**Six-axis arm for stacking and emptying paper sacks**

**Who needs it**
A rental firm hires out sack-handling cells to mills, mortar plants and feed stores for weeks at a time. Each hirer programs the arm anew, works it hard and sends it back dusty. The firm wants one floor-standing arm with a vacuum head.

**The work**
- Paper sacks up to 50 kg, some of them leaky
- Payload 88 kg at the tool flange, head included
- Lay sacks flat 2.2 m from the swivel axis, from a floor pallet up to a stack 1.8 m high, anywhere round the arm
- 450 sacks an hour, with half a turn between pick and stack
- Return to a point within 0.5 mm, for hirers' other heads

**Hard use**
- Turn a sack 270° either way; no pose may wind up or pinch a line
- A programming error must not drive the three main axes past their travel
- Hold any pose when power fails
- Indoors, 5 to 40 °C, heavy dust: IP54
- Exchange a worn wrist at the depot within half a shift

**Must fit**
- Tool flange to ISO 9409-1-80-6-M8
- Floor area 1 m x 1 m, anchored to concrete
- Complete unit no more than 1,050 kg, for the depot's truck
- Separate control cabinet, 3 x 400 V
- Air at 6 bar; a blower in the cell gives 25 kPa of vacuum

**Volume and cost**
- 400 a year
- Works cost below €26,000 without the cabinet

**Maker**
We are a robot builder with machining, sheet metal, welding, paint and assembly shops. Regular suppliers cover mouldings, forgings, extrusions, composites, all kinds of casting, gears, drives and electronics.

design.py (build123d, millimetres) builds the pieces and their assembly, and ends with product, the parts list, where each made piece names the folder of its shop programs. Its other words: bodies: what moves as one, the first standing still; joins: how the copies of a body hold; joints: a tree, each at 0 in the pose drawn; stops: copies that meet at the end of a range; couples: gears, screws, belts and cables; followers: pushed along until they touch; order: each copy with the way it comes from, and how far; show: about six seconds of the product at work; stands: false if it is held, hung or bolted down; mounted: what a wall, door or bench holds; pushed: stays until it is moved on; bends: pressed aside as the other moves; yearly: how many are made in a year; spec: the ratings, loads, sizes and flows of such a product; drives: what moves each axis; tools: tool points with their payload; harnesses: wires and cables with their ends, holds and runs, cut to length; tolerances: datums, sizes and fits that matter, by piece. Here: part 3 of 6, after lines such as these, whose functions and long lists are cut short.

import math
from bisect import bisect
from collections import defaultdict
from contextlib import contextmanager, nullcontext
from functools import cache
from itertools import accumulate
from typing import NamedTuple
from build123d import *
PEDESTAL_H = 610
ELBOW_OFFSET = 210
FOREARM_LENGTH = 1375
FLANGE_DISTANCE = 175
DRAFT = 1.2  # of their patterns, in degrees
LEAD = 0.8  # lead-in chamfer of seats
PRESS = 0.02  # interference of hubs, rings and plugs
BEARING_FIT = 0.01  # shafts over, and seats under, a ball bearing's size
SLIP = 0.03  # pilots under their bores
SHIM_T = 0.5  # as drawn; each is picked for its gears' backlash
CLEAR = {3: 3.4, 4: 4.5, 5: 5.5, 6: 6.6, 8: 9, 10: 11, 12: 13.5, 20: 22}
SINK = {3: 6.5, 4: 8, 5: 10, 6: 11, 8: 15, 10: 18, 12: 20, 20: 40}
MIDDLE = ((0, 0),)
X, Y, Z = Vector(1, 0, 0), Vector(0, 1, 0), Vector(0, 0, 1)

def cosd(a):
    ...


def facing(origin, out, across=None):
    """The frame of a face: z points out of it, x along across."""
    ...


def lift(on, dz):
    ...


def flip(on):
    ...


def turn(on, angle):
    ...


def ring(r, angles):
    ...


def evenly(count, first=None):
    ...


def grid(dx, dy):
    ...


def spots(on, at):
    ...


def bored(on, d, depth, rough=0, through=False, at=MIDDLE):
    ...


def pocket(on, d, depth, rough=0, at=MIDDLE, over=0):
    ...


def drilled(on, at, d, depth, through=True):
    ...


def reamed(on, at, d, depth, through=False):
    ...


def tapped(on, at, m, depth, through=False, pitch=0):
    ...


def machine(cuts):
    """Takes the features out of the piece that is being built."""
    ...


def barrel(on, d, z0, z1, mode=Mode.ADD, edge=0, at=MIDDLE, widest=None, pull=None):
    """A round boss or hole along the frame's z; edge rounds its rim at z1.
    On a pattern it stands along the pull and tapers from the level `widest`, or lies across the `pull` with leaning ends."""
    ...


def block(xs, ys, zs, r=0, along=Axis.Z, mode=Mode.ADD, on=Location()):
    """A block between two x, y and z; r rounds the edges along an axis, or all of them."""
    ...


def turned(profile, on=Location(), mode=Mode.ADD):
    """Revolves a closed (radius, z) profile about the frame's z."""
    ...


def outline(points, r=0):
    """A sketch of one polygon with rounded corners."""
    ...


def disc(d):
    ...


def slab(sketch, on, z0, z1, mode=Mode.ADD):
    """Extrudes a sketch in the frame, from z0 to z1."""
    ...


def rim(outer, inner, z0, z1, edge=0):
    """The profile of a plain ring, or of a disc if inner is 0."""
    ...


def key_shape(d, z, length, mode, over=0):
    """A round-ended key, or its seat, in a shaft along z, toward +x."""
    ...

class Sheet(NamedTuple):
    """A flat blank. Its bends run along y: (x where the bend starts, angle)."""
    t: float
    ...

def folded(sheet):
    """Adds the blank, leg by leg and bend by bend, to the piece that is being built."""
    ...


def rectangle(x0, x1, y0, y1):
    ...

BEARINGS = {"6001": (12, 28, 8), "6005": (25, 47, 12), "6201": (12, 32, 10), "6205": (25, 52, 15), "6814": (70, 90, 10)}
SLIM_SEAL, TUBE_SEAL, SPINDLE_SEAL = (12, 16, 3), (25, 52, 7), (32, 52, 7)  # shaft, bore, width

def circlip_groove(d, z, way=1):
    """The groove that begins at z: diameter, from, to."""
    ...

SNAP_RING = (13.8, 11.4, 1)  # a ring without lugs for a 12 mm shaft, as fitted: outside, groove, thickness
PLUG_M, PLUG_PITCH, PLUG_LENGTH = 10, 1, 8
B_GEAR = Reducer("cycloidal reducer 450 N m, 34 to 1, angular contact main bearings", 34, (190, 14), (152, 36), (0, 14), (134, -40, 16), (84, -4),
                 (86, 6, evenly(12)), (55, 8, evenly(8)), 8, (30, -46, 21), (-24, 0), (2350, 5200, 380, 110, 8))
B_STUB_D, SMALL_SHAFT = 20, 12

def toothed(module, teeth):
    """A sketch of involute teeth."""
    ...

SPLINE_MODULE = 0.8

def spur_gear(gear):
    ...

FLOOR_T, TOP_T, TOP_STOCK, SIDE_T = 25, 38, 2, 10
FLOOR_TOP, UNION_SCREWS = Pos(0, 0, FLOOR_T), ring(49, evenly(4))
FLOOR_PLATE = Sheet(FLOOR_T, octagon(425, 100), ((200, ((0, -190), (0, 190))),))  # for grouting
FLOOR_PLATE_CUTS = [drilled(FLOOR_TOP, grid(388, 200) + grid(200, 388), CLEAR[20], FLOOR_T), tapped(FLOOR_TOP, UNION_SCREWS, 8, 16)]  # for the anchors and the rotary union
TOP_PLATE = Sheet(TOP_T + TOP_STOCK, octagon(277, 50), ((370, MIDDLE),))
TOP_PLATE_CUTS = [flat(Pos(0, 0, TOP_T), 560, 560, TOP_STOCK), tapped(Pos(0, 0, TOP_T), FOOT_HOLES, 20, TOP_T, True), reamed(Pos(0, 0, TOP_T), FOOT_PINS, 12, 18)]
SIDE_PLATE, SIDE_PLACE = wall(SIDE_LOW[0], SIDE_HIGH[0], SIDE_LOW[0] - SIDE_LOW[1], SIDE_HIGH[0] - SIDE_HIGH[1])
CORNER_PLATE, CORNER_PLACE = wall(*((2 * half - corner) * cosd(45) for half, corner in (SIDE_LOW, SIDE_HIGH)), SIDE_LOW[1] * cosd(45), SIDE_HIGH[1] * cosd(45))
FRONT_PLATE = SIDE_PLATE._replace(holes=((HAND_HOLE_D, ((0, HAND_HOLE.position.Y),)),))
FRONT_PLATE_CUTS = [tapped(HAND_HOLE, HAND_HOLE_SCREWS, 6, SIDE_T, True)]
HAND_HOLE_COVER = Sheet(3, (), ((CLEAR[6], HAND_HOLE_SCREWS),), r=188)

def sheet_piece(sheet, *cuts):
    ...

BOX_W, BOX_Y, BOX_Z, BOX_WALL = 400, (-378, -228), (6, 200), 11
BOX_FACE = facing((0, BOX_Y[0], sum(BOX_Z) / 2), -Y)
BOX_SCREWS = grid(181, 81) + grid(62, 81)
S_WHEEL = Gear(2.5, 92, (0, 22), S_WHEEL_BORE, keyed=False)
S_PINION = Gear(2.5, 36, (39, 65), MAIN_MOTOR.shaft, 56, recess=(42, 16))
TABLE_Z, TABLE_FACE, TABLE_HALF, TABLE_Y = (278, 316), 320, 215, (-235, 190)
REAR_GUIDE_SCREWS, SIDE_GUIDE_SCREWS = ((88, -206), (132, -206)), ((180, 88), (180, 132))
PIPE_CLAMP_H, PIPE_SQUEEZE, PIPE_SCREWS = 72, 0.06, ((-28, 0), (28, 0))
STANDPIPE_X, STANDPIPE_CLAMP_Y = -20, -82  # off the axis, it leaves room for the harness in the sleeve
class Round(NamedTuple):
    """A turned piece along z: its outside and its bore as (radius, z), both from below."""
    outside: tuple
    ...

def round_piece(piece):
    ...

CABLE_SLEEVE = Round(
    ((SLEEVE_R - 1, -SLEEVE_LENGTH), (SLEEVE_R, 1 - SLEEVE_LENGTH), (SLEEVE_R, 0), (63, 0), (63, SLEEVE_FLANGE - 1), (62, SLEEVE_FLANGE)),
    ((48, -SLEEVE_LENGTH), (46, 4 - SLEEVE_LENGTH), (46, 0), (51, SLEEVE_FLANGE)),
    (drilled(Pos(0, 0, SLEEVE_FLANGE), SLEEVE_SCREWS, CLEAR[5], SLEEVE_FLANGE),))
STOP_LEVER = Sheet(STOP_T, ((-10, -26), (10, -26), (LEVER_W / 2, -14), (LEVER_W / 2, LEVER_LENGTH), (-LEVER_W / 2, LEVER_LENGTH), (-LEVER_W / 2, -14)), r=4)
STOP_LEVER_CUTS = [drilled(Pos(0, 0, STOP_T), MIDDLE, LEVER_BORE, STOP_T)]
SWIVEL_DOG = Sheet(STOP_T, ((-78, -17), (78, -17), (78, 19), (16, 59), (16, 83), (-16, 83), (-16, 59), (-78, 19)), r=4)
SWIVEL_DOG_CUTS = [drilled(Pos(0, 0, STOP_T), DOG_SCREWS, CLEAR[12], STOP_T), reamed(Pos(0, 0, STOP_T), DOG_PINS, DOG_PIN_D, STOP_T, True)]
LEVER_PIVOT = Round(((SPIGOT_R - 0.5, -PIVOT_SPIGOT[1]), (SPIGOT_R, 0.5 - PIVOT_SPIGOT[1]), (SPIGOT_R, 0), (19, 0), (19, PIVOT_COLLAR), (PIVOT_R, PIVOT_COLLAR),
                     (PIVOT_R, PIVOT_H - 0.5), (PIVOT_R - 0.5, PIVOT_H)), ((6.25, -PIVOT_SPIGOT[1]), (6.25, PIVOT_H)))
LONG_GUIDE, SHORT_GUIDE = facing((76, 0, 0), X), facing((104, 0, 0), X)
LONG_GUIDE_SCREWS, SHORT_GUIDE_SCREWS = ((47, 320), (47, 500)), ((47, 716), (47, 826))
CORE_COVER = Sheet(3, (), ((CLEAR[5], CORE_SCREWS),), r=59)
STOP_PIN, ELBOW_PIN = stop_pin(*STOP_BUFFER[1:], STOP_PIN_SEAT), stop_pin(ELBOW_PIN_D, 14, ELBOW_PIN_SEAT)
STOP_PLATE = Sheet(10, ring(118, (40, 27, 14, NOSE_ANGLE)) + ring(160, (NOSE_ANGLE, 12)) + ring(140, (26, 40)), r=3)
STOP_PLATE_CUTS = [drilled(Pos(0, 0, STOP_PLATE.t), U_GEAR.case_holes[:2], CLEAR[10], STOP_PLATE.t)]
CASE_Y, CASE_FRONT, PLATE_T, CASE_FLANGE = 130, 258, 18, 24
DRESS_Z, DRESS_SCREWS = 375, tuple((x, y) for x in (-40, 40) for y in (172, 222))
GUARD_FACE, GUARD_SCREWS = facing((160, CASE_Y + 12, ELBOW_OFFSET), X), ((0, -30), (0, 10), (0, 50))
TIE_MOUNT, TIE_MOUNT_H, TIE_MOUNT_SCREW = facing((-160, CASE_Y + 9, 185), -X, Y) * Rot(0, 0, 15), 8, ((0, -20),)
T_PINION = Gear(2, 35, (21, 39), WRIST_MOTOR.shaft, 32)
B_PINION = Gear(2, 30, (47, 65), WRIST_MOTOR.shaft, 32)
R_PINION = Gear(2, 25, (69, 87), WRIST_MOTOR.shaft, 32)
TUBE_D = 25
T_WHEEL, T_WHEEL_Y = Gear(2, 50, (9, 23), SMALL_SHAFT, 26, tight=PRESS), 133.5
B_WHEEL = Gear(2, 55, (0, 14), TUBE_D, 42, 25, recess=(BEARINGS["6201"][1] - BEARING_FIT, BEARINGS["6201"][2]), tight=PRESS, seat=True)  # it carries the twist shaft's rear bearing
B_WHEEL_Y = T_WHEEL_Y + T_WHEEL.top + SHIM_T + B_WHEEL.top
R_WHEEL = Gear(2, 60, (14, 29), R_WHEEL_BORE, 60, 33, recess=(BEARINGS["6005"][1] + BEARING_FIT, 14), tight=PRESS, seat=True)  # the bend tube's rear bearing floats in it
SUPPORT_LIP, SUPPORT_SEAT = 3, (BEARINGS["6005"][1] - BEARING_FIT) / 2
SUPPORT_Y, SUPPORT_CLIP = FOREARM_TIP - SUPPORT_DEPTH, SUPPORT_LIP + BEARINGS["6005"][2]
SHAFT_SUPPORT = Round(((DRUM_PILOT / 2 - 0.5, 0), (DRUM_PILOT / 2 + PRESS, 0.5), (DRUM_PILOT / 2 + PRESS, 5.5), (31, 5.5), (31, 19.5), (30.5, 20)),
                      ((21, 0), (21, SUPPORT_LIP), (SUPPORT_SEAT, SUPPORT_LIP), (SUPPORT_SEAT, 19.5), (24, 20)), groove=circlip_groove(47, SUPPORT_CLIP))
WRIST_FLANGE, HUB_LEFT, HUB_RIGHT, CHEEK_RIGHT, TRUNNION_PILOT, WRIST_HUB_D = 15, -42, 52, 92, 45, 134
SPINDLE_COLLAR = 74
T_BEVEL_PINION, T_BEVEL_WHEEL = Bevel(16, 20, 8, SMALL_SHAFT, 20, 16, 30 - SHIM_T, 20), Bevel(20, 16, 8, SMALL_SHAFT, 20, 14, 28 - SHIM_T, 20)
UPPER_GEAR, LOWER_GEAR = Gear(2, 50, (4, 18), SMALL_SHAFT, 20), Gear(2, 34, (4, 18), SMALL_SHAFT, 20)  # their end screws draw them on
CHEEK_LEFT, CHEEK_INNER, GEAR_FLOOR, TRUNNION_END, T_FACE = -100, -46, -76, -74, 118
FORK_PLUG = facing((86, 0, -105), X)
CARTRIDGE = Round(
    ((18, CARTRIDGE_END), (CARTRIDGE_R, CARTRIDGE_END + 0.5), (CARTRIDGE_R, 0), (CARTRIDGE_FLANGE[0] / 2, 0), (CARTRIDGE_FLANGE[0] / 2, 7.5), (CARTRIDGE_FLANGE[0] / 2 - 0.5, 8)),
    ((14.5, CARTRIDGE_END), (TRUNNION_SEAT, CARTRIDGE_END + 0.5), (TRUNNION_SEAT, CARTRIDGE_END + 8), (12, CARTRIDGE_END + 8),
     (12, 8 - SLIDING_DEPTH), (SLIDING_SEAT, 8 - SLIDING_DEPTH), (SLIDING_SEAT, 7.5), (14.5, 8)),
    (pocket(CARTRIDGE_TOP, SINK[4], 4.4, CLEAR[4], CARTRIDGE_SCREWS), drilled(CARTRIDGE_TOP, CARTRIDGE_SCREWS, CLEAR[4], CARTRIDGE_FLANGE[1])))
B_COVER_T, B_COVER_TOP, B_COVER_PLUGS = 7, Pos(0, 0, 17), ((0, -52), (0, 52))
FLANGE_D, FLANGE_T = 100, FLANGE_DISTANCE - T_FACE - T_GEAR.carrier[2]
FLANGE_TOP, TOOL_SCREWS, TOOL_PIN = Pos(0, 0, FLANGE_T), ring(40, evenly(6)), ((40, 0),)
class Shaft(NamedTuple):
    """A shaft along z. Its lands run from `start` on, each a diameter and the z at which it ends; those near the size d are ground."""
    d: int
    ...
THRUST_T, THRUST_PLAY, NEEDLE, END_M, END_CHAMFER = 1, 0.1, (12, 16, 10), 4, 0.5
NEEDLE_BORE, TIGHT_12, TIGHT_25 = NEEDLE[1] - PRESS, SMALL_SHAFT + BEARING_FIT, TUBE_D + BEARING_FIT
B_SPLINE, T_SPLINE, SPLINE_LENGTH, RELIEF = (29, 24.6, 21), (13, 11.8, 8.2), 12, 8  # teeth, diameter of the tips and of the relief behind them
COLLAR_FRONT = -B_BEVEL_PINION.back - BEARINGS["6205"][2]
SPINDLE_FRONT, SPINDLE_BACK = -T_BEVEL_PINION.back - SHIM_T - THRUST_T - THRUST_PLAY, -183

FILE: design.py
SPINDLE = Shaft(TUBE_D, SPINDLE_BACK, ((B_SPLINE[1], SPINDLE_BACK + SPLINE_LENGTH + RELIEF), (TIGHT_25, COLLAR_FRONT - SPINDLE_COLLAR), (SPINDLE_SEAL[0], COLLAR_FRONT), (TIGHT_25, SPINDLE_FRONT)),
                ((-48, 12),), ((B_SPLINE[2], SPINDLE_BACK + SPLINE_LENGTH, SPINDLE_BACK + SPLINE_LENGTH + RELIEF),), (B_SPLINE[0], SPINDLE_BACK, SPINDLE_BACK + SPLINE_LENGTH),
                15.4, (14, 12), track=SPINDLE_SEAL[0])
STUB_CLIP, STUB_BACK = SPINDLE_BACK - THRUST_PLAY - THRUST_T, -208
STUB = Shaft(SMALL_SHAFT, STUB_BACK, ((T_SPLINE[1], STUB_BACK + SPLINE_LENGTH + RELIEF), (SMALL_SHAFT, -T_BEVEL_PINION.back), (TIGHT_12, -T_BEVEL_PINION.front)), ((-23, 10),),
             ((T_SPLINE[2], STUB_BACK + SPLINE_LENGTH, STUB_BACK + SPLINE_LENGTH + RELIEF), circlip_groove(12, STUB_CLIP, -1)), (T_SPLINE[0], STUB_BACK, STUB_BACK + SPLINE_LENGTH), threads=(1,))

# From the elbow. The tube is located at the support and floats behind; three bushes steady the shaft, which then whirls far above its 2700 rpm.
# They go on the shaft on the bench, each between two snap rings; two O-rings centre each in the tube, damp it and keep it from turning
TUBE_BORE, TUBE_MOUTH, BUSH_LENGTH, BUSH_PLAY, BUSH_O_RING, BUSH_O_RINGS_Z = 15.6, (0.7, 2), 20, 0.4, (14, 1), (4, 16)
BUSH_R = TUBE_BORE / 2 - 0.2
SHAFT_BUSH = Round(((BUSH_R - 0.3, 0), (BUSH_R, 0.3), (BUSH_R, BUSH_LENGTH - 0.3), (BUSH_R - 0.3, BUSH_LENGTH)), ((6.2, 0), (6, 0.2), (6, BUSH_LENGTH - 0.2), (6.2, BUSH_LENGTH)))
BUSH_GROOVES = tuple((BUSH_O_RING[0], z - 0.7, z + 0.7) for z in BUSH_O_RINGS_Z)
REAR_SEAT, REAR_WASHER = B_WHEEL_Y - B_WHEEL.top + B_WHEEL.recess[1], (35, 25.1, 2)
TUBE_CLIP, TUBE_FRONT, SHAFT_FRONT, BUSHES_Y = B_WHEEL_Y + REAR_WASHER[2] + BEARINGS["6005"][2], 1140, FOREARM_LENGTH + STUB_BACK - 4, (470, 790, 1100)
B_TUBE = Shaft(TUBE_D, REAR_SEAT + 2, ((TIGHT_25, TUBE_CLIP), (TUBE_D - BEARING_FIT, TUBE_FRONT - SPLINE_LENGTH - RELIEF), (B_SPLINE[1], TUBE_FRONT)), ((B_WHEEL_Y - 6, 10),),
               (circlip_groove(25, TUBE_CLIP), circlip_groove(25, SUPPORT_Y + SUPPORT_LIP, -1), circlip_groove(25, SUPPORT_Y + SUPPORT_CLIP),
                (B_SPLINE[2], TUBE_FRONT - SPLINE_LENGTH - RELIEF, TUBE_FRONT - SPLINE_LENGTH)), (B_SPLINE[0], TUBE_FRONT - SPLINE_LENGTH, TUBE_FRONT), TUBE_BORE, (SLIM_SEAL[2] + 0.5, 0))
T_SHAFT = Shaft(SMALL_SHAFT, T_WHEEL_Y, ((TIGHT_12, REAR_SEAT), (SMALL_SHAFT - SLIP, SHAFT_FRONT - SPLINE_LENGTH - RELIEF), (T_SPLINE[1], SHAFT_FRONT)), ((T_WHEEL_Y + 12, 16),),
                (circlip_groove(12, REAR_SEAT), (T_SPLINE[2], SHAFT_FRONT - SPLINE_LENGTH - RELIEF, SHAFT_FRONT - SPLINE_LENGTH)), (T_SPLINE[0], SHAFT_FRONT - SPLINE_LENGTH, SHAFT_FRONT),
                snaps=tuple(y + dy for y in BUSHES_Y for dy in (-BUSH_PLAY - SNAP_RING[2], BUSH_LENGTH + BUSH_PLAY)))


def cross_shaft_of(bevel):
    """From its bevel's apex. A screw in each end clamps gear and inner ring against the collar."""
    width, far = BEARINGS["6001"][2], TRUNNION_END - UPPER_GEAR.top
    return Shaft(SMALL_SHAFT, far + 0.5, ((TIGHT_12, TRUNNION_END + width), (16, -bevel.back - SHIM_T - width), (TIGHT_12, -bevel.front - 0.5)),
                 ((-bevel.front - 7, 10), (far + 9, 14)), threads=(-1, 1))


CROSS_SHAFT, LOWER_SHAFT = cross_shaft_of(T_BEVEL_WHEEL), cross_shaft_of(T_BEVEL_PINION)


@cache
def shaft_piece(shaft):
    corners, e = [(d / 2, z) for d, *ends in shaft.steps for z in ends], END_CHAMFER
    (first, low), (last, high) = corners[0], corners[-1]
    with BuildPart() as part:
        turned([(shaft.bore / 2, low), (first - e, low), (first, low + e), *corners[1:-1], (last, high - e), (last - e, high), (shaft.bore / 2, high)])
        for d, z0, z1 in shaft.grooves + shaft.snap_grooves:
            turned(rim(2 * shaft.d, d, z0, z1), mode=Mode.SUBTRACT)
        if shaft.spline:
            teeth, z0, z1 = shaft.spline
            slab(disc(2 * shaft.d) - toothed(SPLINE_MODULE, teeth), Location(), z0, z1, Mode.SUBTRACT)
        for z0, z1 in shaft.seat_spans:
            barrel(Location(), NEEDLE_BORE, z0, z1, Mode.SUBTRACT)
        if shaft.bore and not shaft.seats[1]:  # lead-in for the O-rings
            flare, long = TUBE_MOUTH
            turned([(0, high - long), (shaft.bore / 2, high - long), (shaft.bore / 2 + flare, high), (0, high)], mode=Mode.SUBTRACT)
        for z, length in shaft.keys:
            key_shape(shaft.d, z, length, Mode.SUBTRACT)
        machine(shaft.cuts)
    return part.part


@cache
def make_shaft_bush():
    with BuildPart() as bush:
        add(round_piece(SHAFT_BUSH))
        for d, z0, z1 in BUSH_GROOVES:
            turned(rim(TUBE_BORE, d, z0, z1), mode=Mode.SUBTRACT)
    return bush.part


def sleeve(outer, long, short):
    """A splined sleeve, from the long shaft's relief to the short one's."""
    teeth, r, e = long.spline[0], outer / 2, END_CHAMFER
    inner, length = SPLINE_MODULE * teeth / 2 * cosd(20), FOREARM_LENGTH + short.spline[2] - long.spline[1] + 4
    return Round(((r - e, 0), (r, e), (r, length - e), (r - e, length)), ((inner + 1.5, 0), (inner, 1.5), (inner, length - e), (inner + e, length)), spline=teeth)


BEND_SLEEVE, TWIST_SLEEVE = sleeve(32, B_TUBE, SPINDLE), sleeve(18, T_SHAFT, STUB)

# ---------------------------------------------------------------- zero marks: a pair at each axis lines up in the home pose
MARK = Sheet(1, rectangle(-8, 8, -4, 4), r=1)
MARK_LINE = 0.3


@cache
def make_zero_mark():
    with BuildPart() as plate:
        folded(MARK)
        block((-8, 8), (-MARK_LINE / 2, MARK_LINE / 2), (MARK.t - MARK_LINE, MARK.t), mode=Mode.SUBTRACT)
    return plate.part


def mark(on, r, angle, z, widest=None):
    """Where a mark lies on a round face about the frame's z; a face with draft has the radius r at the level `widest`."""
    level, lean = (z, 0) if widest is None else (widest, math.copysign(DRAFT, widest - z))
    return turn(on, angle) * Pos(r, 0, level) * Rot(0, lean, 0) * facing((0, 0, z - level), X, Z)


# ---------------------------------------------------------------- sack head, z down from the flange
# Only the cup turns with the flange, on a spindle and the rotor of a rotary union, so no hose is wound up.
# The frame with its valves rides on the union's stator, and a stay from the fork keeps it from turning
HEAD_PLATE_T, POST_LENGTH, POSTS = 10, 152, grid(62, 70)
UPPER_PLATE_SIZE, LOWER_PLATE_SIZE = (236, 200), (250, 210)
HEAD_UNITS, HEAD_UNIT_SCREWS = ((98, 0), (-98, 0)), ((0, -18), (0, 18))
BRACKET_SCREWS = ((-102, -80), (-102, -52))
PORT_D, PUSH_IN_H, VACUUM_BORE = 36, 24, 28
STATOR_D, STATOR_H, NECK_D, NECK_H, STATOR_SCREWS = 140, 52, 104, 36, ring(60, evenly(4, 0))  # the union, from the underside of the lower plate
ROTOR_D, ROTOR_Z, COLLAR_D, ROTOR_PILOT, ROTOR_SCREWS, ROTOR_PIN = 72, (-38, 73), 100, 30, grid(13, 19.5), ((23, 0),)
HEAD_UNION = Pos(0, 0, 2 * HEAD_PLATE_T + POST_LENGTH)
PORT_Z, PORT_ANGLE = 27, -53


def about(centres, at):
    return tuple((x + dx, y + dy) for x, y in centres for dx, dy in at)


def radial(r, angle, z):
    return Rot(0, 0, angle) * facing((r, 0, z), X)


SUCTION_PORT = radial(STATOR_D / 2 + 6, PORT_ANGLE, PORT_Z)
SENSE_PORTS = [radial(STATOR_D / 2 + 2, angle, PORT_Z) for angle in (55, 125)]  # for the vacuum switch and the blow-off
AIR_INLETS = [radial(NECK_D / 2 - 2, angle, -23) for angle in (-68, -112)]
AIR_OUTLETS = [radial(COLLAR_D / 2 + 1, angle, 61.5) for angle in (70, 250)]

PLATE_FACE = Pos(0, 0, HEAD_PLATE_T)
UPPER_PLATE_CUTS = [drilled(PLATE_FACE, POSTS, CLEAR[8], HEAD_PLATE_T), drilled(PLATE_FACE, about(HEAD_UNITS, HEAD_UNIT_SCREWS), CLEAR[6], HEAD_PLATE_T),
                    tapped(PLATE_FACE, BRACKET_SCREWS, 8, HEAD_PLATE_T, True), bored(PLATE_FACE, FLANGE_D + 6, HEAD_PLATE_T, 0, True)]
POST_SINK = 5  # the hose passes under one of these screws
LOWER_PLATE_CUTS = [pocket(PLATE_FACE, SINK[8], POST_SINK, CLEAR[8], POSTS), drilled(PLATE_FACE, POSTS + STATOR_SCREWS, CLEAR[8], HEAD_PLATE_T), bored(PLATE_FACE, NECK_D, HEAD_PLATE_T, 0, True)]
CUP_T, CUP_SINK, SKIRT_SCREWS, NEEDLE_UNITS = 12, 3, grid(46, 46), ((103, 0), (-103, 0))
CUP_OUTLINE, CUP_TOP = ((-116, -30), (-62, -76), (62, -76), (116, -30), (116, 30), (62, 76), (-62, 76), (-116, 30)), Pos(0, 0, CUP_T)
CUP_PLATE_CUTS = [bored(CUP_TOP, COLLAR_D, CUP_SINK), bored(lift(CUP_TOP, -CUP_SINK), VACUUM_BORE, CUP_T - CUP_SINK, 0, True),
                  drilled(lift(CUP_TOP, -CUP_SINK), ROTOR_SCREWS, CLEAR[8], CUP_T - CUP_SINK), drilled(CUP_TOP, SKIRT_SCREWS + about(NEEDLE_UNITS, HEAD_UNIT_SCREWS), CLEAR[6], CUP_T)]


def plate_outline(size):
    return outline(grid(size[0] / 2, size[1] / 2), 12)


def head_plate(sketch, t, cuts):
    with BuildPart() as plate:
        slab(sketch, Location(), 0, t)
        machine(cuts)
    return plate.part


SPINDLE_FLANGE, HEAD_SPINDLE_D, SPINDLE_END = 12, 62, HEAD_UNION.position.Z + ROTOR_Z[0]
SPINDLE_TOP, SPINDLE_FOOT, TOOL_PILOT, FOOT_PILOT = Pos(0, 0, SPINDLE_FLANGE), Pos(0, 0, SPINDLE_END), (50 - SLIP) / 2, (ROTOR_PILOT - SLIP) / 2
HEAD_SPINDLE = Round(
    ((TOOL_PILOT - LEAD, -5), (TOOL_PILOT, LEAD - 5), (TOOL_PILOT, 0), (FLANGE_D / 2 - 0.5, 0), (FLANGE_D / 2, 0.5), (FLANGE_D / 2, SPINDLE_FLANGE - 0.5), (FLANGE_D / 2 - 0.5, SPINDLE_FLANGE),
     (HEAD_SPINDLE_D / 2, SPINDLE_FLANGE), (HEAD_SPINDLE_D / 2, SPINDLE_END - 0.5), (HEAD_SPINDLE_D / 2 - 0.5, SPINDLE_END),
     (FOOT_PILOT, SPINDLE_END), (FOOT_PILOT, SPINDLE_END + 4 - LEAD), (FOOT_PILOT - LEAD, SPINDLE_END + 4)), (),
    (drilled(flip(Location()), TOOL_SCREWS, CLEAR[8], SPINDLE_FLANGE), reamed(flip(Location()), TOOL_PIN, 8, SPINDLE_FLANGE, True),
     tapped(SPINDLE_FOOT, ROTOR_SCREWS, 8, 22), reamed(SPINDLE_FOOT, ROTOR_PIN, 8, 13)))

# The posts are cut from 40 x 40 profile with four slots for M8 nuts
POST_SIDE, POST_CORE, POST_CORNER = 40, 6.8, 3
POST_SLOT = ((21, -4.1), (16, -4.1), (16, -9.5), (13, -9.5), (7.8, -4.3), (7.8, 4.3), (13, 9.5), (16, 9.5), (16, 4.1), (21, 4.1))
POST_VOID = rectangle(12, 17.6, 12, 17.6)
POST_CUTS = [tapped(on, MIDDLE, 8, 20) for on in (flip(Location()), Pos(0, 0, POST_LENGTH))]


def post_section():
    with BuildSketch(mode=Mode.PRIVATE) as profile:
        RectangleRounded(POST_SIDE, POST_SIDE, POST_CORNER)
        Circle(POST_CORE / 2, mode=Mode.SUBTRACT)
        with PolarLocations(0, 4):
            add(outline(POST_SLOT, 0.6), mode=Mode.SUBTRACT)
            add(outline(POST_VOID, 1), mode=Mode.SUBTRACT)
    return profile.sketch


@cache
def make_head_post():
    with BuildPart() as post:
        extrude(post_section(), POST_LENGTH)
        machine(POST_CUTS)
    return post.part


def union_port(on, reach):
    """The seat and thread for a push-in fitting, and the drilling behind it."""
    barrel(on, 16, -6, 0)
    barrel(on, 18, 0, 4, Mode.SUBTRACT)
    barrel(on, PLUG_M, -PLUG_LENGTH - 3, 0, Mode.SUBTRACT)
    barrel(on, 5, -reach, 0, Mode.SUBTRACT)

@cache
def make_head_stator():  # without its bearings and seals
    """The vacuum goes round the rotor in a wide groove, the air for the needles in two narrow ones."""
    with BuildPart() as stator:
        turned(rim(STATOR_D, 0, 0, STATOR_H, 1))
        barrel(Location(), NECK_D - SLIP, 0, -NECK_H, edge=1.5)
        barrel(SUCTION_PORT, PORT_D + 10, -16, 0, edge=1)
        barrel(SUCTION_PORT, PORT_D, -COUPLING_THREAD - 3, 0, Mode.SUBTRACT)
        barrel(SUCTION_PORT, VACUUM_BORE, -STATOR_D / 2, 0, Mode.SUBTRACT)
        for port in SENSE_PORTS:
            union_port(port, 30)
        for port, z in zip(AIR_INLETS, (-28, -22)):
            union_port(port, 11.5)
            barrel(Location(), ROTOR_D + 6, z, z + 4, Mode.SUBTRACT)
        barrel(Location(), ROTOR_D + 0.1, -NECK_H, STATOR_H, Mode.SUBTRACT)
        barrel(Location(), ROTOR_D + 12.1, -6.05, 2.05, Mode.SUBTRACT)
        barrel(Location(), ROTOR_D + 24, PORT_Z - 15, PORT_Z + 15, Mode.SUBTRACT)
        barrel(Location(), 8, 0, 16, Mode.SUBTRACT, at=STATOR_SCREWS)
    return stator.part


@cache
def make_head_rotor():  # without the drillings from its air grooves to its outlets
    top, end = ROTOR_Z
    with BuildPart() as rotor:
        turned(rim(ROTOR_D, 0, top, STATOR_H + 2, 0.5))
        barrel(Location(), ROTOR_D + 12, -6, 2)
        turned(rim(COLLAR_D - SLIP, 0, STATOR_H + 1, end, 0.5))
        for port in AIR_OUTLETS:
            union_port(port, 18)
        barrel(Location(), VACUUM_BORE, PORT_Z - 15, end, Mode.SUBTRACT)
        barrel(facing((0, 0, PORT_Z), X), VACUUM_BORE, -ROTOR_D, ROTOR_D, Mode.SUBTRACT)
        barrel(Location(), ROTOR_PILOT, top, top + 5, Mode.SUBTRACT)
        barrel(Location(), 8.1, top, top + 10, Mode.SUBTRACT, at=ROTOR_PIN)
        barrel(Location(), CLEAR[8], top, end, Mode.SUBTRACT, at=ROTOR_SCREWS)
    return rotor.part


SKIRT, SKIRT_WALL, SKIRT_ROOF = ((0, 148, 30), (30, 200, 42), (54, 200, 42)), 6, 10  # z, width, corner radius


@cache
def make_skirt():
    """A square hood with a straight lip; a steel frame with its threads is bonded into the roof."""
    with BuildPart() as skirt:
        for wall, rows, mode in ((0, SKIRT, Mode.ADD), (SKIRT_WALL, ((SKIRT_ROOF, 160, 33), (32, *SKIRT[1][1:]), SKIRT[2]), Mode.SUBTRACT)):
            for z, width, r in rows:
                with BuildSketch(Plane.XY.offset(z)):
                    RectangleRounded(width - 2 * wall, width - 2 * wall, r - wall)
            loft(ruled=True, mode=mode)
        barrel(Location(), 80, 0, SKIRT_ROOF, Mode.SUBTRACT)
        barrel(Location(), 6, 0, SKIRT_ROOF - 1, Mode.SUBTRACT, at=SKIRT_SCREWS)
    return skirt.part


@cache
def make_band_clamp(inner):  # its worm and housing are one boss
    """Worm-drive band, drawn tightened."""
    with BuildPart() as band:
        turned(rim(inner + 1.6, inner, 2, 14))
        barrel(facing((0, inner / 2 + 5.4, 8), X), 10, -14, 14, edge=1)
    return band.part


@cache
def make_push_in_fitting():
    with BuildPart() as fitting:
        with BuildSketch():
            RegularPolygon(7, 6, major_radius=False)
        extrude(amount=PUSH_IN_H - 4)
        barrel(Location(), 12, 0, PUSH_IN_H)
        barrel(Location(), PLUG_M, 0, -PLUG_LENGTH - 2, edge=0.5)
        barrel(Location(), 5, -PLUG_LENGTH - 2, PUSH_IN_H, Mode.SUBTRACT)
    return fitting.part


NEEDLE_SLANT, NEEDLE_STROKE, NEEDLE_ROW = 35, 40, tuple((0, y) for y in (-15, -5, 5, 15))
NEEDLE_HEAD = Pos(25, 0, 30) * Rot(0, -NEEDLE_SLANT, 0)  # its z points along the needles, past the skirt's lip into the sack
NEEDLE_TIP, NEEDLE_BACK, PISTON = 22, -46, (10, 40, 6)
NEEDLE_PORT = facing(NEEDLE_HEAD.position + 60 * Y, Y)


@cache
def make_needle_gripper():
    """Air drives its needles out to pin the sack, and a spring draws them back; the foot lies on z = 0."""
    (thick, wide, high), barrel_on = PISTON, NEEDLE_HEAD * Rot(90, 0, 0)
    with BuildPart() as unit:
        block((-11, 12), (-27, 27), (0, 13), 3)
        block((4, 24), (-12, 12), (1, 18))
        barrel(barrel_on, 2 * NEEDLE_TIP, -42, 42, edge=5)
        barrel(barrel_on, 22, -52, 52, edge=2)
        block((-9, 9), (-24, 24), (NEEDLE_BACK - 4, 0), 3, on=NEEDLE_HEAD)
        barrel(NEEDLE_PORT, 12, -10, 0)
        barrel(Location(), 6, 0, 12, Mode.SUBTRACT, at=HEAD_UNIT_SCREWS)
        block((-thick / 2, thick / 2), (-wide / 2, wide / 2), (NEEDLE_BACK, NEEDLE_BACK + high + NEEDLE_STROKE), mode=Mode.SUBTRACT, on=NEEDLE_HEAD)
        barrel(NEEDLE_HEAD, 2.6, -5, NEEDLE_TIP + 1, Mode.SUBTRACT, at=NEEDLE_ROW)
    return unit.part


@cache
def make_needle_slide():
    thick, wide, high = PISTON
    with BuildPart() as slide:
        block((0.05 - thick / 2, thick / 2 - 0.05), (0.05 - wide / 2, wide / 2 - 0.05), (NEEDLE_BACK, NEEDLE_BACK + high))
        for on in spots(Location(), NEEDLE_ROW):
            turned([(0, NEEDLE_BACK), (1.25, NEEDLE_BACK), (1.25, NEEDLE_TIP - 6), (0.1, NEEDLE_TIP), (0, NEEDLE_TIP)], on)
    return slide.part


HEAD_UNIT_H = 88


@cache
def make_head_unit():
    """The outside of the vacuum switch and of the blow-off valve."""
    with BuildPart() as unit:
        block((-17, 17), (-30, 30), (0, HEAD_UNIT_H), 4)
        barrel(Location(), 16, HEAD_UNIT_H, HEAD_UNIT_H + 26, edge=5)
        barrel(facing((0, 0, 45), Y), 12, -42, 42)
        barrel(Location(), 6, 0, 12, Mode.SUBTRACT, at=HEAD_UNIT_SCREWS)
    return unit.part


# ---------------------------------------------------------------- guides and clamps
class Clamp(NamedTuple):
    """A hinged ring clamp on a foot. The foot lies on z = 0, the hose runs along x."""
    bore: float
    wall: float
    flare: float = 0  # of both mouths, where the hose slides

    @property
    def height(self):
        return self.bore / 2 + 12


CONDUIT_BORE = 32  # so that it bears the wrist's whole ranges
HARNESS_CLAMP, HOSE_CLAMP, CONDUIT_CLAMP = Clamp(31, 5), Clamp(42, 6), Clamp(round(1.3 * CONDUIT_BORE + 1.5), 11)
HOSE_RING, CONDUIT_RING = Clamp(64, 9, 6), Clamp(CONDUIT_CLAMP.bore + 22, 10, 7)
CLAMP_SCREWS, CLAMP_FOOT = ((-21, 0), (21, 0)), 6


@cache
def make_clamp(clamp):  # drawn shut, without its hinge and catch
    axis = facing((0, 0, clamp.height), X)
    with BuildPart() as part:
        with BuildSketch(mode=Mode.PRIVATE) as outside:
            RegularPolygon(clamp.bore / 2 + clamp.wall, 8, major_radius=False, rotation=22.5)
        slab(outside.sketch, axis, -12, 12)
        block((-29, 29), (-11, 11), (0, CLAMP_FOOT), 4)
        block((-12, 12), (-10, 10), (0, 11))
        r, e = clamp.bore / 2, clamp.flare
        turned([(0, -12), (r + e, -12), (r, 1.5 * e - 12), (r, 12 - 1.5 * e), (r + e, 12), (0, 12)] if e else rim(clamp.bore, 0, -12, 12), axis, Mode.SUBTRACT)
        barrel(Location(), CLEAR[6], 0, CLAMP_FOOT, Mode.SUBTRACT, at=CLAMP_SCREWS)
    return part.part


def along_y(*centres):
    return about(centres, ((0, -21), (0, 21)))


def along_x(*centres):
    return about(centres, CLAMP_SCREWS)


def askew(centre, angle):
    return about([centre], ring(CLAMP_SCREWS[1][0], (angle, angle + 180)))


def in_flat(on, at):
    """Where points of the piece that a sheet is screwed to lie in the sheet's blank."""
    return tuple((round(p.X, 3), round(p.Y, 3)) for p in ((on.inverse() * Pos(x, y, on.position.Z)).position for x, y in at))


class Guide(NamedTuple):
    """A sheet piece, where it lies on its link, and its tapped holes in the blank: (size, leg, points)."""
    sheet: Sheet
    on: Location
    threads: tuple = ()

    @property
    def cuts(self):
        return tuple(tapped(lift(self.sheet.leg(leg), self.sheet.t), at, m, self.sheet.t, True) for m, leg, at in self.threads)


def guide_piece(guide):
    return sheet_piece(guide.sheet, *guide.cuts)


GUIDE_T = 6
REAR_ON, SIDE_ON = facing((110, -190, TABLE_FACE), Z, -Y), facing((165, 110, TABLE_FACE), Z)
REAR_CLAMPS, SIDE_CLAMPS = ((61, 0), (116, 0)), ((148, 0), (203, 0))  # harness, hose
REAR_GUIDE = Guide(Sheet(GUIDE_T, rectangle(0, 134, -36, 36), ((CLEAR[8], in_flat(REAR_ON, REAR_GUIDE_SCREWS)),), bends=((31, 90),)), REAR_ON, ((6, 1, along_y(*REAR_CLAMPS)),))
SIDE_GUIDE = Guide(Sheet(GUIDE_T, ((0, -45), (137, -45), (137, -165), (202, -165), (226, -60), (226, 45), (0, 45)), ((CLEAR[8], in_flat(SIDE_ON, SIDE_GUIDE_SCREWS)),), bends=((109, 90),)),
                   SIDE_ON, ((6, 1, along_y(*SIDE_CLAMPS)),))
HOSE_LINE, HARNESS_LINE, ARM_CLAMP_Z = 22, 72, (250, 570, 770)
ARM_GUIDE = Guide(Sheet(GUIDE_T, rectangle(4, 90, 212, 608), ((CLEAR[8], LONG_GUIDE_SCREWS),)), LONG_GUIDE,
                  ((6, 0, along_y(*((y, z) for y in (HOSE_LINE, HARNESS_LINE) for z in ARM_CLAMP_Z[:2]))),))
HEAD_GUIDE = Guide(Sheet(GUIDE_T, rectangle(4, 62, 700, 842), ((CLEAR[8], SHORT_GUIDE_SCREWS),)), SHORT_GUIDE, ((6, 0, along_y((HOSE_LINE, ARM_CLAMP_Z[2]))),))
GUARD_ON = facing((160, CASE_Y + 12, ELBOW_OFFSET), X, Z)
STRAP_DROP, STRAP_Y = 41, (30, 0)
MOTOR_GUARD = Guide(Sheet(GUIDE_T, rectangle(-60, 126, -12, 159), ((CLEAR[6], tuple((z, 0) for _, z in GUARD_SCREWS)),), ((14, 85, 72, 86),), ((77, -45),)), GUARD_ON,
                    ((6, 0, tuple((-STRAP_DROP, GUARD_ON.position.Y - y) for y in STRAP_Y)),))
STRAP_CLAMPS, STRAP_SLANT = ((-4, 100), (239, 2)), -38
ELBOW_GUIDE = Guide(Sheet(GUIDE_T, ((-44, -14), (24, -14), (54, -43), (380, -43), (380, -19), (322, 17), (84, 17), (-22, 146), (-58, 100), (-20, 50), (-44, 14)),
                          ((CLEAR[6], tuple((-y, 0) for y in STRAP_Y)),), bends=((113, -90),), r=12),
                    facing((160 + GUIDE_T, 0, ELBOW_OFFSET - STRAP_DROP), X, -Y), ((6, 0, askew(STRAP_CLAMPS[0], STRAP_SLANT)), (6, 1, along_x(STRAP_CLAMPS[1]))))
DRESS_T, TUBE_X, PIPE_D, PIPE_CLAMP_Y = 8, 115, 40, (150, 540)
PIPE_WALL, HOSE_RING_BORE, HOSE_RING_RISE, HOSE_RING_Y = 3, 64, 66, (230, 715)
DRESS_ON = facing((0, 0, DRESS_Z), Z, -X)
CONDUIT_END, CONDUIT_END_ANGLE, VALVE_SCREWS = (66, -140), 25, ((230, -450), (230, -550))
DRESS_PLATE = Guide(Sheet(DRESS_T, ((-155, -566), (-75, -566), (-75, -522), (180, -522), (214, -564), (250, -564), (250, -436), (214, -436), (180, -478), (-94, -478), (-94, -270), (-64, -240),
                                    (60, -240), (102, -180), (102, -108), (20, -108), (0, -126), (-155, -126), (-155, -176), (-136, -200), (-136, -492), (-155, -516)),
                          ((CLEAR[8], in_flat(DRESS_ON, DRESS_SCREWS)), (CLEAR[6], VALVE_SCREWS)), bends=((109, -90),), r=8), DRESS_ON,
                    ((8, 0, about([(-TUBE_X, -y) for y in PIPE_CLAMP_Y], PIPE_SCREWS)), (6, 0, askew(CONDUIT_END, CONDUIT_END_ANGLE))))
# The spare lengths of the head's lines are tied to this bar, between its holes
COIL_BAR_Y, TIE_HOLES = -100, (238, 268, 287, 306, 325)
COIL_BAR = Guide(Sheet(4, ((-52, -12), (92, -12), (160, COIL_BAR_Y - 10), (334, COIL_BAR_Y - 10), (334, COIL_BAR_Y + 10), (174, COIL_BAR_Y + 10), (102, 12), (-52, 12)),
                       ((CLEAR[8], ((-40, 0), (40, 0))), (6, tuple((x, COIL_BAR_Y) for x in TIE_HOLES))), bends=((74, 90), (180, -90)), r=3),
                 facing((0, DRESS_SCREWS[1][1], DRESS_Z + DRESS_T), Z, -X))
PIPE_Z, PIPE_START, PIPE_CORNER, PIPE_BEND, PIPE_END = DRESS_Z + DRESS_T + PIPE_CLAMP_H / 2, 66, 820, 80, -115
# The rail ends short of the room that the head sweeps
RAIL_X, RAIL_DIP, RAIL_KINK, RAIL_HOSE_X = -56, 4, 19, 100
RAIL_CLAMPS, RAIL_HOSE = ((0, (-206, 0)), (0, (-64, 0)), (1, (80, 0))), (80, RAIL_X - RAIL_HOSE_X)  # leg and place, forward from the tube
RAIL = Guide(Sheet(10, ((-238, -20), (64, -20), (64, RAIL_HOSE[1] + 30), (50, RAIL_HOSE[1] + 14), (50, RAIL_HOSE[1] - 14), (112, RAIL_HOSE[1] - 14), (112, 20), (-238, 20)), bends=((39, -RAIL_KINK),)),
             Pos(RAIL_X, PIPE_CORNER, PIPE_Z) * Rot(-RAIL_DIP, 0, 0) * Pos(0, 0, PIPE_CLAMP_H / 2) * Rot(0, 0, 90),
             (*((6, leg, along_x(at)) for leg, at in (*RAIL_CLAMPS, (1, RAIL_HOSE))), (8, 0, PIPE_SCREWS)))
# The bracket stands to one side, as the forearm passes over the middle of the head's front
BRACKET_CLAMP, BRACKET_ANGLE = (203, -122), 23
HOSE_BRACKET = Guide(Sheet(8, ((38, -118), (150, -118), (172, -150), (238, -150), (238, -86), (38, -86)), ((CLEAR[8], tuple((-y, x) for x, y in BRACKET_SCREWS)),), bends=((132, -13),), r=8),
                     facing((0, 0, -FLANGE_DISTANCE - HEAD_PLATE_T), -Z, Y), ((6, 1, askew(BRACKET_CLAMP, BRACKET_ANGLE)),))
# The stay is stiff only round the flange's axis. It hangs from the two lowest screws of the bend cover, and lets the grease gun through
HEAD_TOP = Pos(0, 0, -FLANGE_DISTANCE)
STAY_T, STAY_SCREWS = 3, B_GEAR.case_holes[8:10]
STAY_BEND = Sheet(STAY_T, (), bends=((CHEEK_RIGHT + B_GEAR.flange[1] + B_COVER_T - 1.5 * STAY_T, 90),))


def on_stay(*points):
    """Where points (y, z) of the fork lie in the blank of the stay's upright leg."""
    leg = (HEAD_TOP * STAY_BEND.leg(1)).inverse()
    return tuple((round((leg * Pos(0, y, z)).position.X, 3), y) for y, z in points)


STAY = Guide(STAY_BEND._replace(corners=((84, -28), *on_stay((-28, -150), (-32, -100), (-32, -73), (0, -81), (32, -73), (32, -100), (28, -150)), (84, 28)), r=3,
                                holes=((CLEAR[6], about(HEAD_UNITS[:1], HEAD_UNIT_SCREWS) + on_stay(*STAY_SCREWS)), (20, on_stay((0, FORK_PLUG.position.Z))))), HEAD_TOP)


@cache
def make_dress_tube():
    with BuildPart() as tube:
        with BuildLine():
            FilletPolyline((TUBE_X, PIPE_START, PIPE_Z), (TUBE_X, PIPE_CORNER, PIPE_Z), (PIPE_END, PIPE_CORNER, PIPE_Z), radius=PIPE_BEND)
        with BuildSketch(Plane((TUBE_X, PIPE_START, PIPE_Z), X, Y)):
            Circle(PIPE_D / 2)
            Circle(PIPE_D / 2 - PIPE_WALL, mode=Mode.SUBTRACT)
        sweep()
    return tube.part


@cache
def make_pipe_clamp(d):  # its two halves, which the screws draw together, are one solid here
    """DIN 3015 pipe clamp; the pipe runs along y."""
    with BuildPart() as clamp:
        block((-38, 38), (-22, 22), (0, PIPE_CLAMP_H), 6)
        barrel(facing((0, 0, PIPE_CLAMP_H / 2), Y), d - PIPE_SQUEEZE, -30, 30, Mode.SUBTRACT)
        barrel(Location(), CLEAR[8], 0, PIPE_CLAMP_H, Mode.SUBTRACT, at=PIPE_SCREWS)
    return clamp.part


@cache
def make_standpipe_clamp():  # its two halves are one solid here
    """DIN 3015 pipe clamp of the light series; the pipe runs along y."""
    with BuildPart() as clamp:
        block((-38, 38), (-11, 11), (0, STANDPIPE_CLAMP_H), 4)
        barrel(facing((0, 0, STANDPIPE_CLAMP_H / 2), Y), STANDPIPE_D, -30, 30, Mode.SUBTRACT)
        barrel(Location(), CLEAR[8], 0, STANDPIPE_CLAMP_H, Mode.SUBTRACT, at=PIPE_SCREWS)
        barrel(Location(), SINK[8], STANDPIPE_CLAMP_H - STANDPIPE_CLAMP_SINK, STANDPIPE_CLAMP_H, Mode.SUBTRACT, at=PIPE_SCREWS)
    return clamp.part


@cache
def make_twin_ring():  # without the slit and screw of its clamp
    """One ring grips the pipe, along y through the origin, and the hose slides in the other, whose mouths are flared."""
    r, pipe = HOSE_RING_BORE / 2, facing((0, 0, 0), Y)
    with BuildPart() as twin:
        block((-5, 5), (-7, 7), (0, HOSE_RING_RISE - r - 1))
        barrel(pipe, PIPE_D + 6, -8, 8)
        barrel(pipe, PIPE_D, -8, 8, Mode.SUBTRACT)
        turned([(r + 4, -10), (r + 6, -10), (r + 4, 0), (r + 6, 10), (r + 4, 10), (r, 3), (r, -3)], facing((0, 0, HOSE_RING_RISE), Y))
    return twin.part


@cache
def make_tube_plug():  # without its ribs
    with BuildPart() as plug:
        barrel(Location(), PIPE_D, 0, 5, edge=2)
        barrel(Location(), PIPE_D - 2 * PIPE_WALL + PRESS, 0, -14, edge=1)
        barrel(Location(), PIPE_D - 12, 1, -14, Mode.SUBTRACT)
    return plug.part


VALVE_FIXING = ((0, -50), (0, 50))
VALVE_PORTS = [*(facing((x, 80, 14), Y) for x in (-20, 0, 20)), *(facing((-40, y, 16), -X) for y in (-24, 0, 24)), facing((40, 52, 16), X)]  # supply, bus, air in; three outlets, sensor


@cache
def make_valve_block():
    with BuildPart() as valves:
        block((-32, 32), (-72, 72), (0, 28), 3)
        for y in (-48, -24, 0, 24):
            block((-28, 28), (y - 10, y + 10), (28, 52), 2)
        for port in VALVE_PORTS:
            barrel(port, 12, -10, 0)
        barrel(Location(), 6, 0, 12, Mode.SUBTRACT, at=VALVE_FIXING)
    return valves.part


@cache
def make_tie_mount():
    """The cables run along x over its bridge."""
    with BuildPart() as mount:
        block((-6, 6), (-26, 0), (0, 3), 2)
        block((-8, 8), (-12, 12), (0, TIE_MOUNT_H), 1)
        block((-4, 4), (-13, 13), (3, TIE_MOUNT_H - 2.5), mode=Mode.SUBTRACT)
        barrel(Location(), CLEAR[4], 0, 3, Mode.SUBTRACT, at=TIE_MOUNT_SCREW)
    return mount.part


PORT_CAP_STUD = 12


@cache
def make_port_cap():
    with BuildPart() as cap:
        barrel(Location(), 30, 0, 18, edge=3)
        barrel(Location(), 20, 0, -PORT_CAP_STUD, edge=1)
    return cap.part


@cache
def make_port_fitting():
    """A cable gland for the user's own line, shut by its blind insert."""
    with BuildPart() as gland:
        for z0, z1 in ((0, 5), (9, 20)):
            with BuildSketch(Plane.XY.offset(z0)):
                RegularPolygon(12, 6, major_radius=False)
            extrude(amount=z1 - z0)
        barrel(Location(), 20, 0, 26, edge=5)
        barrel(Location(), 20, 0, -PORT_CAP_STUD, edge=1)
    return gland.part


# ---------------------------------------------------------------- vacuum through the swivel
# No hose is twisted: a standpipe turns with the turret, and a rubber sleeve couples it to a rotary union on the floor plate
STANDPIPE_D, STANDPIPE_WALL, STANDPIPE_BEND, CRANK_Z, CRANK_ANGLE, STANDPIPE_END = 32, 2, 48, 100, 15, -125
STANDPIPE_SPACER, STANDPIPE_CLAMP_H, STANDPIPE_CLAMP_SINK = (20, 9, 50), 46, 9
STANDPIPE_Z, STANDPIPE_BORE = TABLE_FACE + STANDPIPE_SPACER[2] + STANDPIPE_CLAMP_H / 2, STANDPIPE_D - 2 * STANDPIPE_WALL
UNION_D, UNION_H, UNION_FOOT, UNION_ROTOR_Z, UNION_TOP, UNION_GAP = 76, 110, (116, 12), 62, 152, 10
UNION_PORT, UNION_SLEEVE = facing((44, 0, 42), X), (42, STANDPIPE_D - 0.4, 76)  # the sleeve: outside, bore, length
STANDPIPE_PATH = ((0, 0, FLOOR_T + UNION_TOP + UNION_GAP - PEDESTAL_H), (0, 0, CRANK_Z + STANDPIPE_X / math.tan(math.radians(CRANK_ANGLE))), (STANDPIPE_X, 0, CRANK_Z),
                  (STANDPIPE_X, 0, STANDPIPE_Z), (STANDPIPE_X, STANDPIPE_END, STANDPIPE_Z))


@cache
def make_standpipe():
    with BuildPart() as pipe:
        with BuildLine():
            FilletPolyline(*STANDPIPE_PATH, radius=STANDPIPE_BEND)
        with BuildSketch(Plane(STANDPIPE_PATH[0])):
            Circle(STANDPIPE_D / 2)
            Circle(STANDPIPE_BORE / 2, mode=Mode.SUBTRACT)
        sweep()
    return pipe.part


@cache
def make_union_housing():  # without its bearings and seals
    with BuildPart() as housing:
        barrel(Location(), UNION_FOOT[0], 0, UNION_FOOT[1], edge=1)
        barrel(Location(), UNION_D, 0, UNION_H, edge=3)
        barrel(UNION_PORT, PORT_D + 12, -20, 0, edge=1)
        barrel(UNION_PORT, PORT_D, -COUPLING_THREAD - 3, 0, Mode.SUBTRACT)
        barrel(UNION_PORT, STANDPIPE_BORE, -UNION_PORT.position.X, 0, Mode.SUBTRACT)
        barrel(Location(), 40, 22, UNION_H, Mode.SUBTRACT)
        barrel(Location(), 56, UNION_ROTOR_Z, UNION_H - 6, Mode.SUBTRACT)
        barrel(Location(), CLEAR[8], 0, UNION_FOOT[1], Mode.SUBTRACT, at=UNION_SCREWS)
    return housing.part


@cache
def make_union_rotor():
    with BuildPart() as rotor:
        barrel(Location(), 55.9, UNION_ROTOR_Z + 0.05, UNION_H - 6.05)
        barrel(Location(), 39.9, UNION_H - 10, UNION_H + 4)
        barrel(Location(), STANDPIPE_D, UNION_H, UNION_TOP, edge=1)
        barrel(Location(), STANDPIPE_BORE, UNION_ROTOR_Z, UNION_TOP, Mode.SUBTRACT)
    return rotor.part


# ---------------------------------------------------------------- connector plate
PANEL_T, GASKET_T = 4, 2
POWER_SOCKET, POWER_CUTOUT, POWER_SCREWS = (-120, 0), (36, 113), grid(16, 65)  # size 24 B
SIGNAL_SOCKET, SIGNAL_CUTOUT, SIGNAL_SCREWS = (0, -44), (52, 36), grid(35, 16)  # size 6 B
AIR_INLET, HOSE_INLET, SPARE_PORT, BATTERY_DOOR, BOARD_AT = (-160, 52), (112, -42), (-74, 30), (112, 38), (-20, 30)
BATTERY_SCREWS, BOARD_SIZE, BOARD_HOLES, SPACER_H = grid(54, 28), (100, 64), grid(45, 27), 10
PANEL = Guide(Sheet(PANEL_T, rectangle(-BOX_W / 2, BOX_W / 2, -97, 97), ((CLEAR[6], BOX_SCREWS), (14.5, (AIR_INLET,)), (PORT_D + 1, (HOSE_INLET,)), (20.5, (SPARE_PORT,)),
                                                                      (CLEAR[3], about([BOARD_AT], BOARD_HOLES))),
                    ((*POWER_SOCKET, *POWER_CUTOUT), (*SIGNAL_SOCKET, *SIGNAL_CUTOUT), (*BATTERY_DOOR, 92, 48)), r=8), BOX_FACE,
              ((4, 0, about([POWER_SOCKET], POWER_SCREWS) + about([SIGNAL_SOCKET], SIGNAL_SCREWS) + about([BATTERY_DOOR], BATTERY_SCREWS)),))
BATTERY_FIXING = ((-34, 0), (34, 0))
BATTERY_COVER = Sheet(2, rectangle(-62, 62, -35, 35), ((CLEAR[4], BATTERY_SCREWS + BATTERY_FIXING),))
CONNECTOR_GASKET = Sheet(GASKET_T, PANEL.sheet.corners, ((CLEAR[6], BOX_SCREWS),), ((0, 0, BOX_W - 48, 148),), r=8)
BATTERY_GASKET = Sheet(GASKET_T, BATTERY_COVER.corners, ((CLEAR[4], BATTERY_SCREWS),), ((0, 0, 92, 48),))
SOCKET_DEPTH, BATTERY_DEPTH = 24, 20


@cache
def make_socket(cutout, holes):
    """Heavy-duty bulkhead housing with its insert and its lever."""
    (w, h), (x, y) = cutout, holes[2]
    with BuildPart() as socket:
        block((-x - 5.5, x + 5.5), (-y - 5.5, y + 5.5), (0, 4), 4)
        block((-w / 2, w / 2), (-h / 2, h / 2), (0, 28), 5)
        block((1 - w / 2, w / 2 - 1), (1 - h / 2, h / 2 - 1), (-SOCKET_DEPTH, 0), 4)
        block((w / 2 - 1, w / 2 + 7), (-h / 4, h / 4), (12, 36), 3)
        block((4 - w / 2, w / 2 - 4), (4 - h / 2, h / 2 - 4), (16, 30), 3, mode=Mode.SUBTRACT)
        barrel(Location(), CLEAR[4], 0, 4, Mode.SUBTRACT, at=holes)
    return socket.part


AIR_COUPLING, HOSE_COUPLING, COUPLING_THREAD = (14, 6, 22), (PORT_D, 28, 40), 11  # thread, bore, length to each side


@cache
def make_coupling(d, bore, length, tails=2):  # without its barbs, the hose's clip and the sealing washer
    """A hose tail; a bulkhead coupling has one on each side of the plate."""
    with BuildPart() as fitting:
        barrel(Location(), bore + 4, -length * (tails - 1), length, edge=1)
        barrel(Location(), d, -COUPLING_THREAD, 0)
        with BuildSketch():
            RegularPolygon(d / 2 + 3, 6, major_radius=False)
        extrude(amount=7)
        barrel(Location(), bore, -length, length, Mode.SUBTRACT)
    return fitting.part


@cache
def make_lock_nut(d):
    with BuildPart() as nut:
        with BuildSketch():
            RegularPolygon(d / 2 + 3, 6, major_radius=False)
            Circle(d / 2, mode=Mode.SUBTRACT)
        extrude(amount=5)
    return nut.part


@cache
def make_battery():
    """Holder with two lithium cells."""
    with BuildPart() as battery:
        block((-41, 41), (-19, 19), (0, 8), 3)
        for y in (-9, 9):
            barrel(facing((0, y, BATTERY_DEPTH - 8), X), 15, -25, 25, edge=1)
        barrel(Location(), 4, 0, 8, Mode.SUBTRACT, at=BATTERY_FIXING)
    return battery.part


BOARD_T, AXES, PLUG_ROW = 1.6, "SLURBT", 9
BOARD_PLUGS = {"J1": (0, -17), "J2": (-21, 17), "J3": (21, 17), "J4": (35, -12)}  # to the socket, the main axes, the wrist axes, the battery


def encoder_pins(k):
    """The plug of encoder k, and its nets pin by pin; three encoders share a plug."""
    axis, column = AXES[k], 1 + 3 * (k % 3)
    nets = ("+5V", "GND", f"{axis}_P", f"{axis}_N", "VBAT", "SCREEN")
    return f"J{2 + k // 3}", {column + n // 2 + PLUG_ROW * (n % 2): net for n, net in enumerate(nets)}


TRUNK_PAIRS = [(f"{axis}_P", f"{axis}_N") for axis in AXES]
TRUNK_PAIRS[3:3] = [("+5V", "GND")] * 2
SOCKET_PINS = {column + PLUG_ROW * row: net for column, pair in enumerate(TRUNK_PAIRS, 1) for row, net in enumerate(pair)} | {2 * PLUG_ROW: "SCREEN"}


@cache
def make_encoder_board():
    with BuildPart() as board:
        with BuildSketch():
            RectangleRounded(*BOARD_SIZE, 3)
            with Locations(*BOARD_HOLES):
                Circle(1.6, mode=Mode.SUBTRACT)
        extrude(amount=BOARD_T)
    return board.part


@cache
def make_spacer():
    with BuildPart() as spacer:
        with BuildSketch():
            RegularPolygon(2.75, 6, major_radius=False)
            Circle(1.5, mode=Mode.SUBTRACT)
        extrude(amount=SPACER_H)
    return spacer.part


# ---------------------------------------------------------------- the pieces that their sizes describe
def make_floor_plate():
    return sheet_piece(FLOOR_PLATE, *FLOOR_PLATE_CUTS)


def make_pedestal_side():
    return sheet_piece(SIDE_PLATE)


def make_pedestal_front():
    return sheet_piece(FRONT_PLATE, *FRONT_PLATE_CUTS)


def make_hand_hole_cover():
    return sheet_piece(HAND_HOLE_COVER)


def make_pedestal_corner():
    return sheet_piece(CORNER_PLATE)


def make_pedestal_top():
    return sheet_piece(TOP_PLATE, *TOP_PLATE_CUTS)


def make_cable_sleeve():
    return round_piece(CABLE_SLEEVE)


def make_stop_lever():
    return sheet_piece(STOP_LEVER, *STOP_LEVER_CUTS)


def make_lever_pivot():
    return round_piece(LEVER_PIVOT)


def make_core_cover():
    return sheet_piece(CORE_COVER)


def make_stop_pin():
    return round_piece(STOP_PIN)


def make_elbow_pin():
    return round_piece(ELBOW_PIN)


def make_stop_plate():
    return sheet_piece(STOP_PLATE, *STOP_PLATE_CUTS)


def make_swivel_dog():
    return sheet_piece(SWIVEL_DOG, *SWIVEL_DOG_CUTS)


def make_swivel_wheel():
    return spur_gear(S_WHEEL)


def make_swivel_pinion():
    return spur_gear(S_PINION)


def make_roll_pinion():
    return spur_gear(R_PINION)


def make_roll_wheel():
    return spur_gear(R_WHEEL)


def make_bend_pinion():
    return spur_gear(B_PINION)


def make_bend_wheel():
    return spur_gear(B_WHEEL)


def make_twist_pinion():
    return spur_gear(T_PINION)


def make_twist_wheel():
    return spur_gear(T_WHEEL)


def make_upper_gear():
    return spur_gear(UPPER_GEAR)


def make_lower_gear():
    return spur_gear(LOWER_GEAR)


def make_twist_shaft():
    return shaft_piece(T_SHAFT)


def make_bend_tube():
    return shaft_piece(B_TUBE)


def make_cross_shaft():
    return shaft_piece(CROSS_SHAFT)


def make_lower_shaft():
    return shaft_piece(LOWER_SHAFT)

def make_bend_spindle():
    return shaft_piece(SPINDLE)


def make_twist_stub():
    return shaft_piece(STUB)


def make_bend_sleeve():
    return round_piece(BEND_SLEEVE)


def make_twist_sleeve():
    return round_piece(TWIST_SLEEVE)


def make_shaft_support():
    return round_piece(SHAFT_SUPPORT)


def make_cartridge():
    return round_piece(CARTRIDGE)
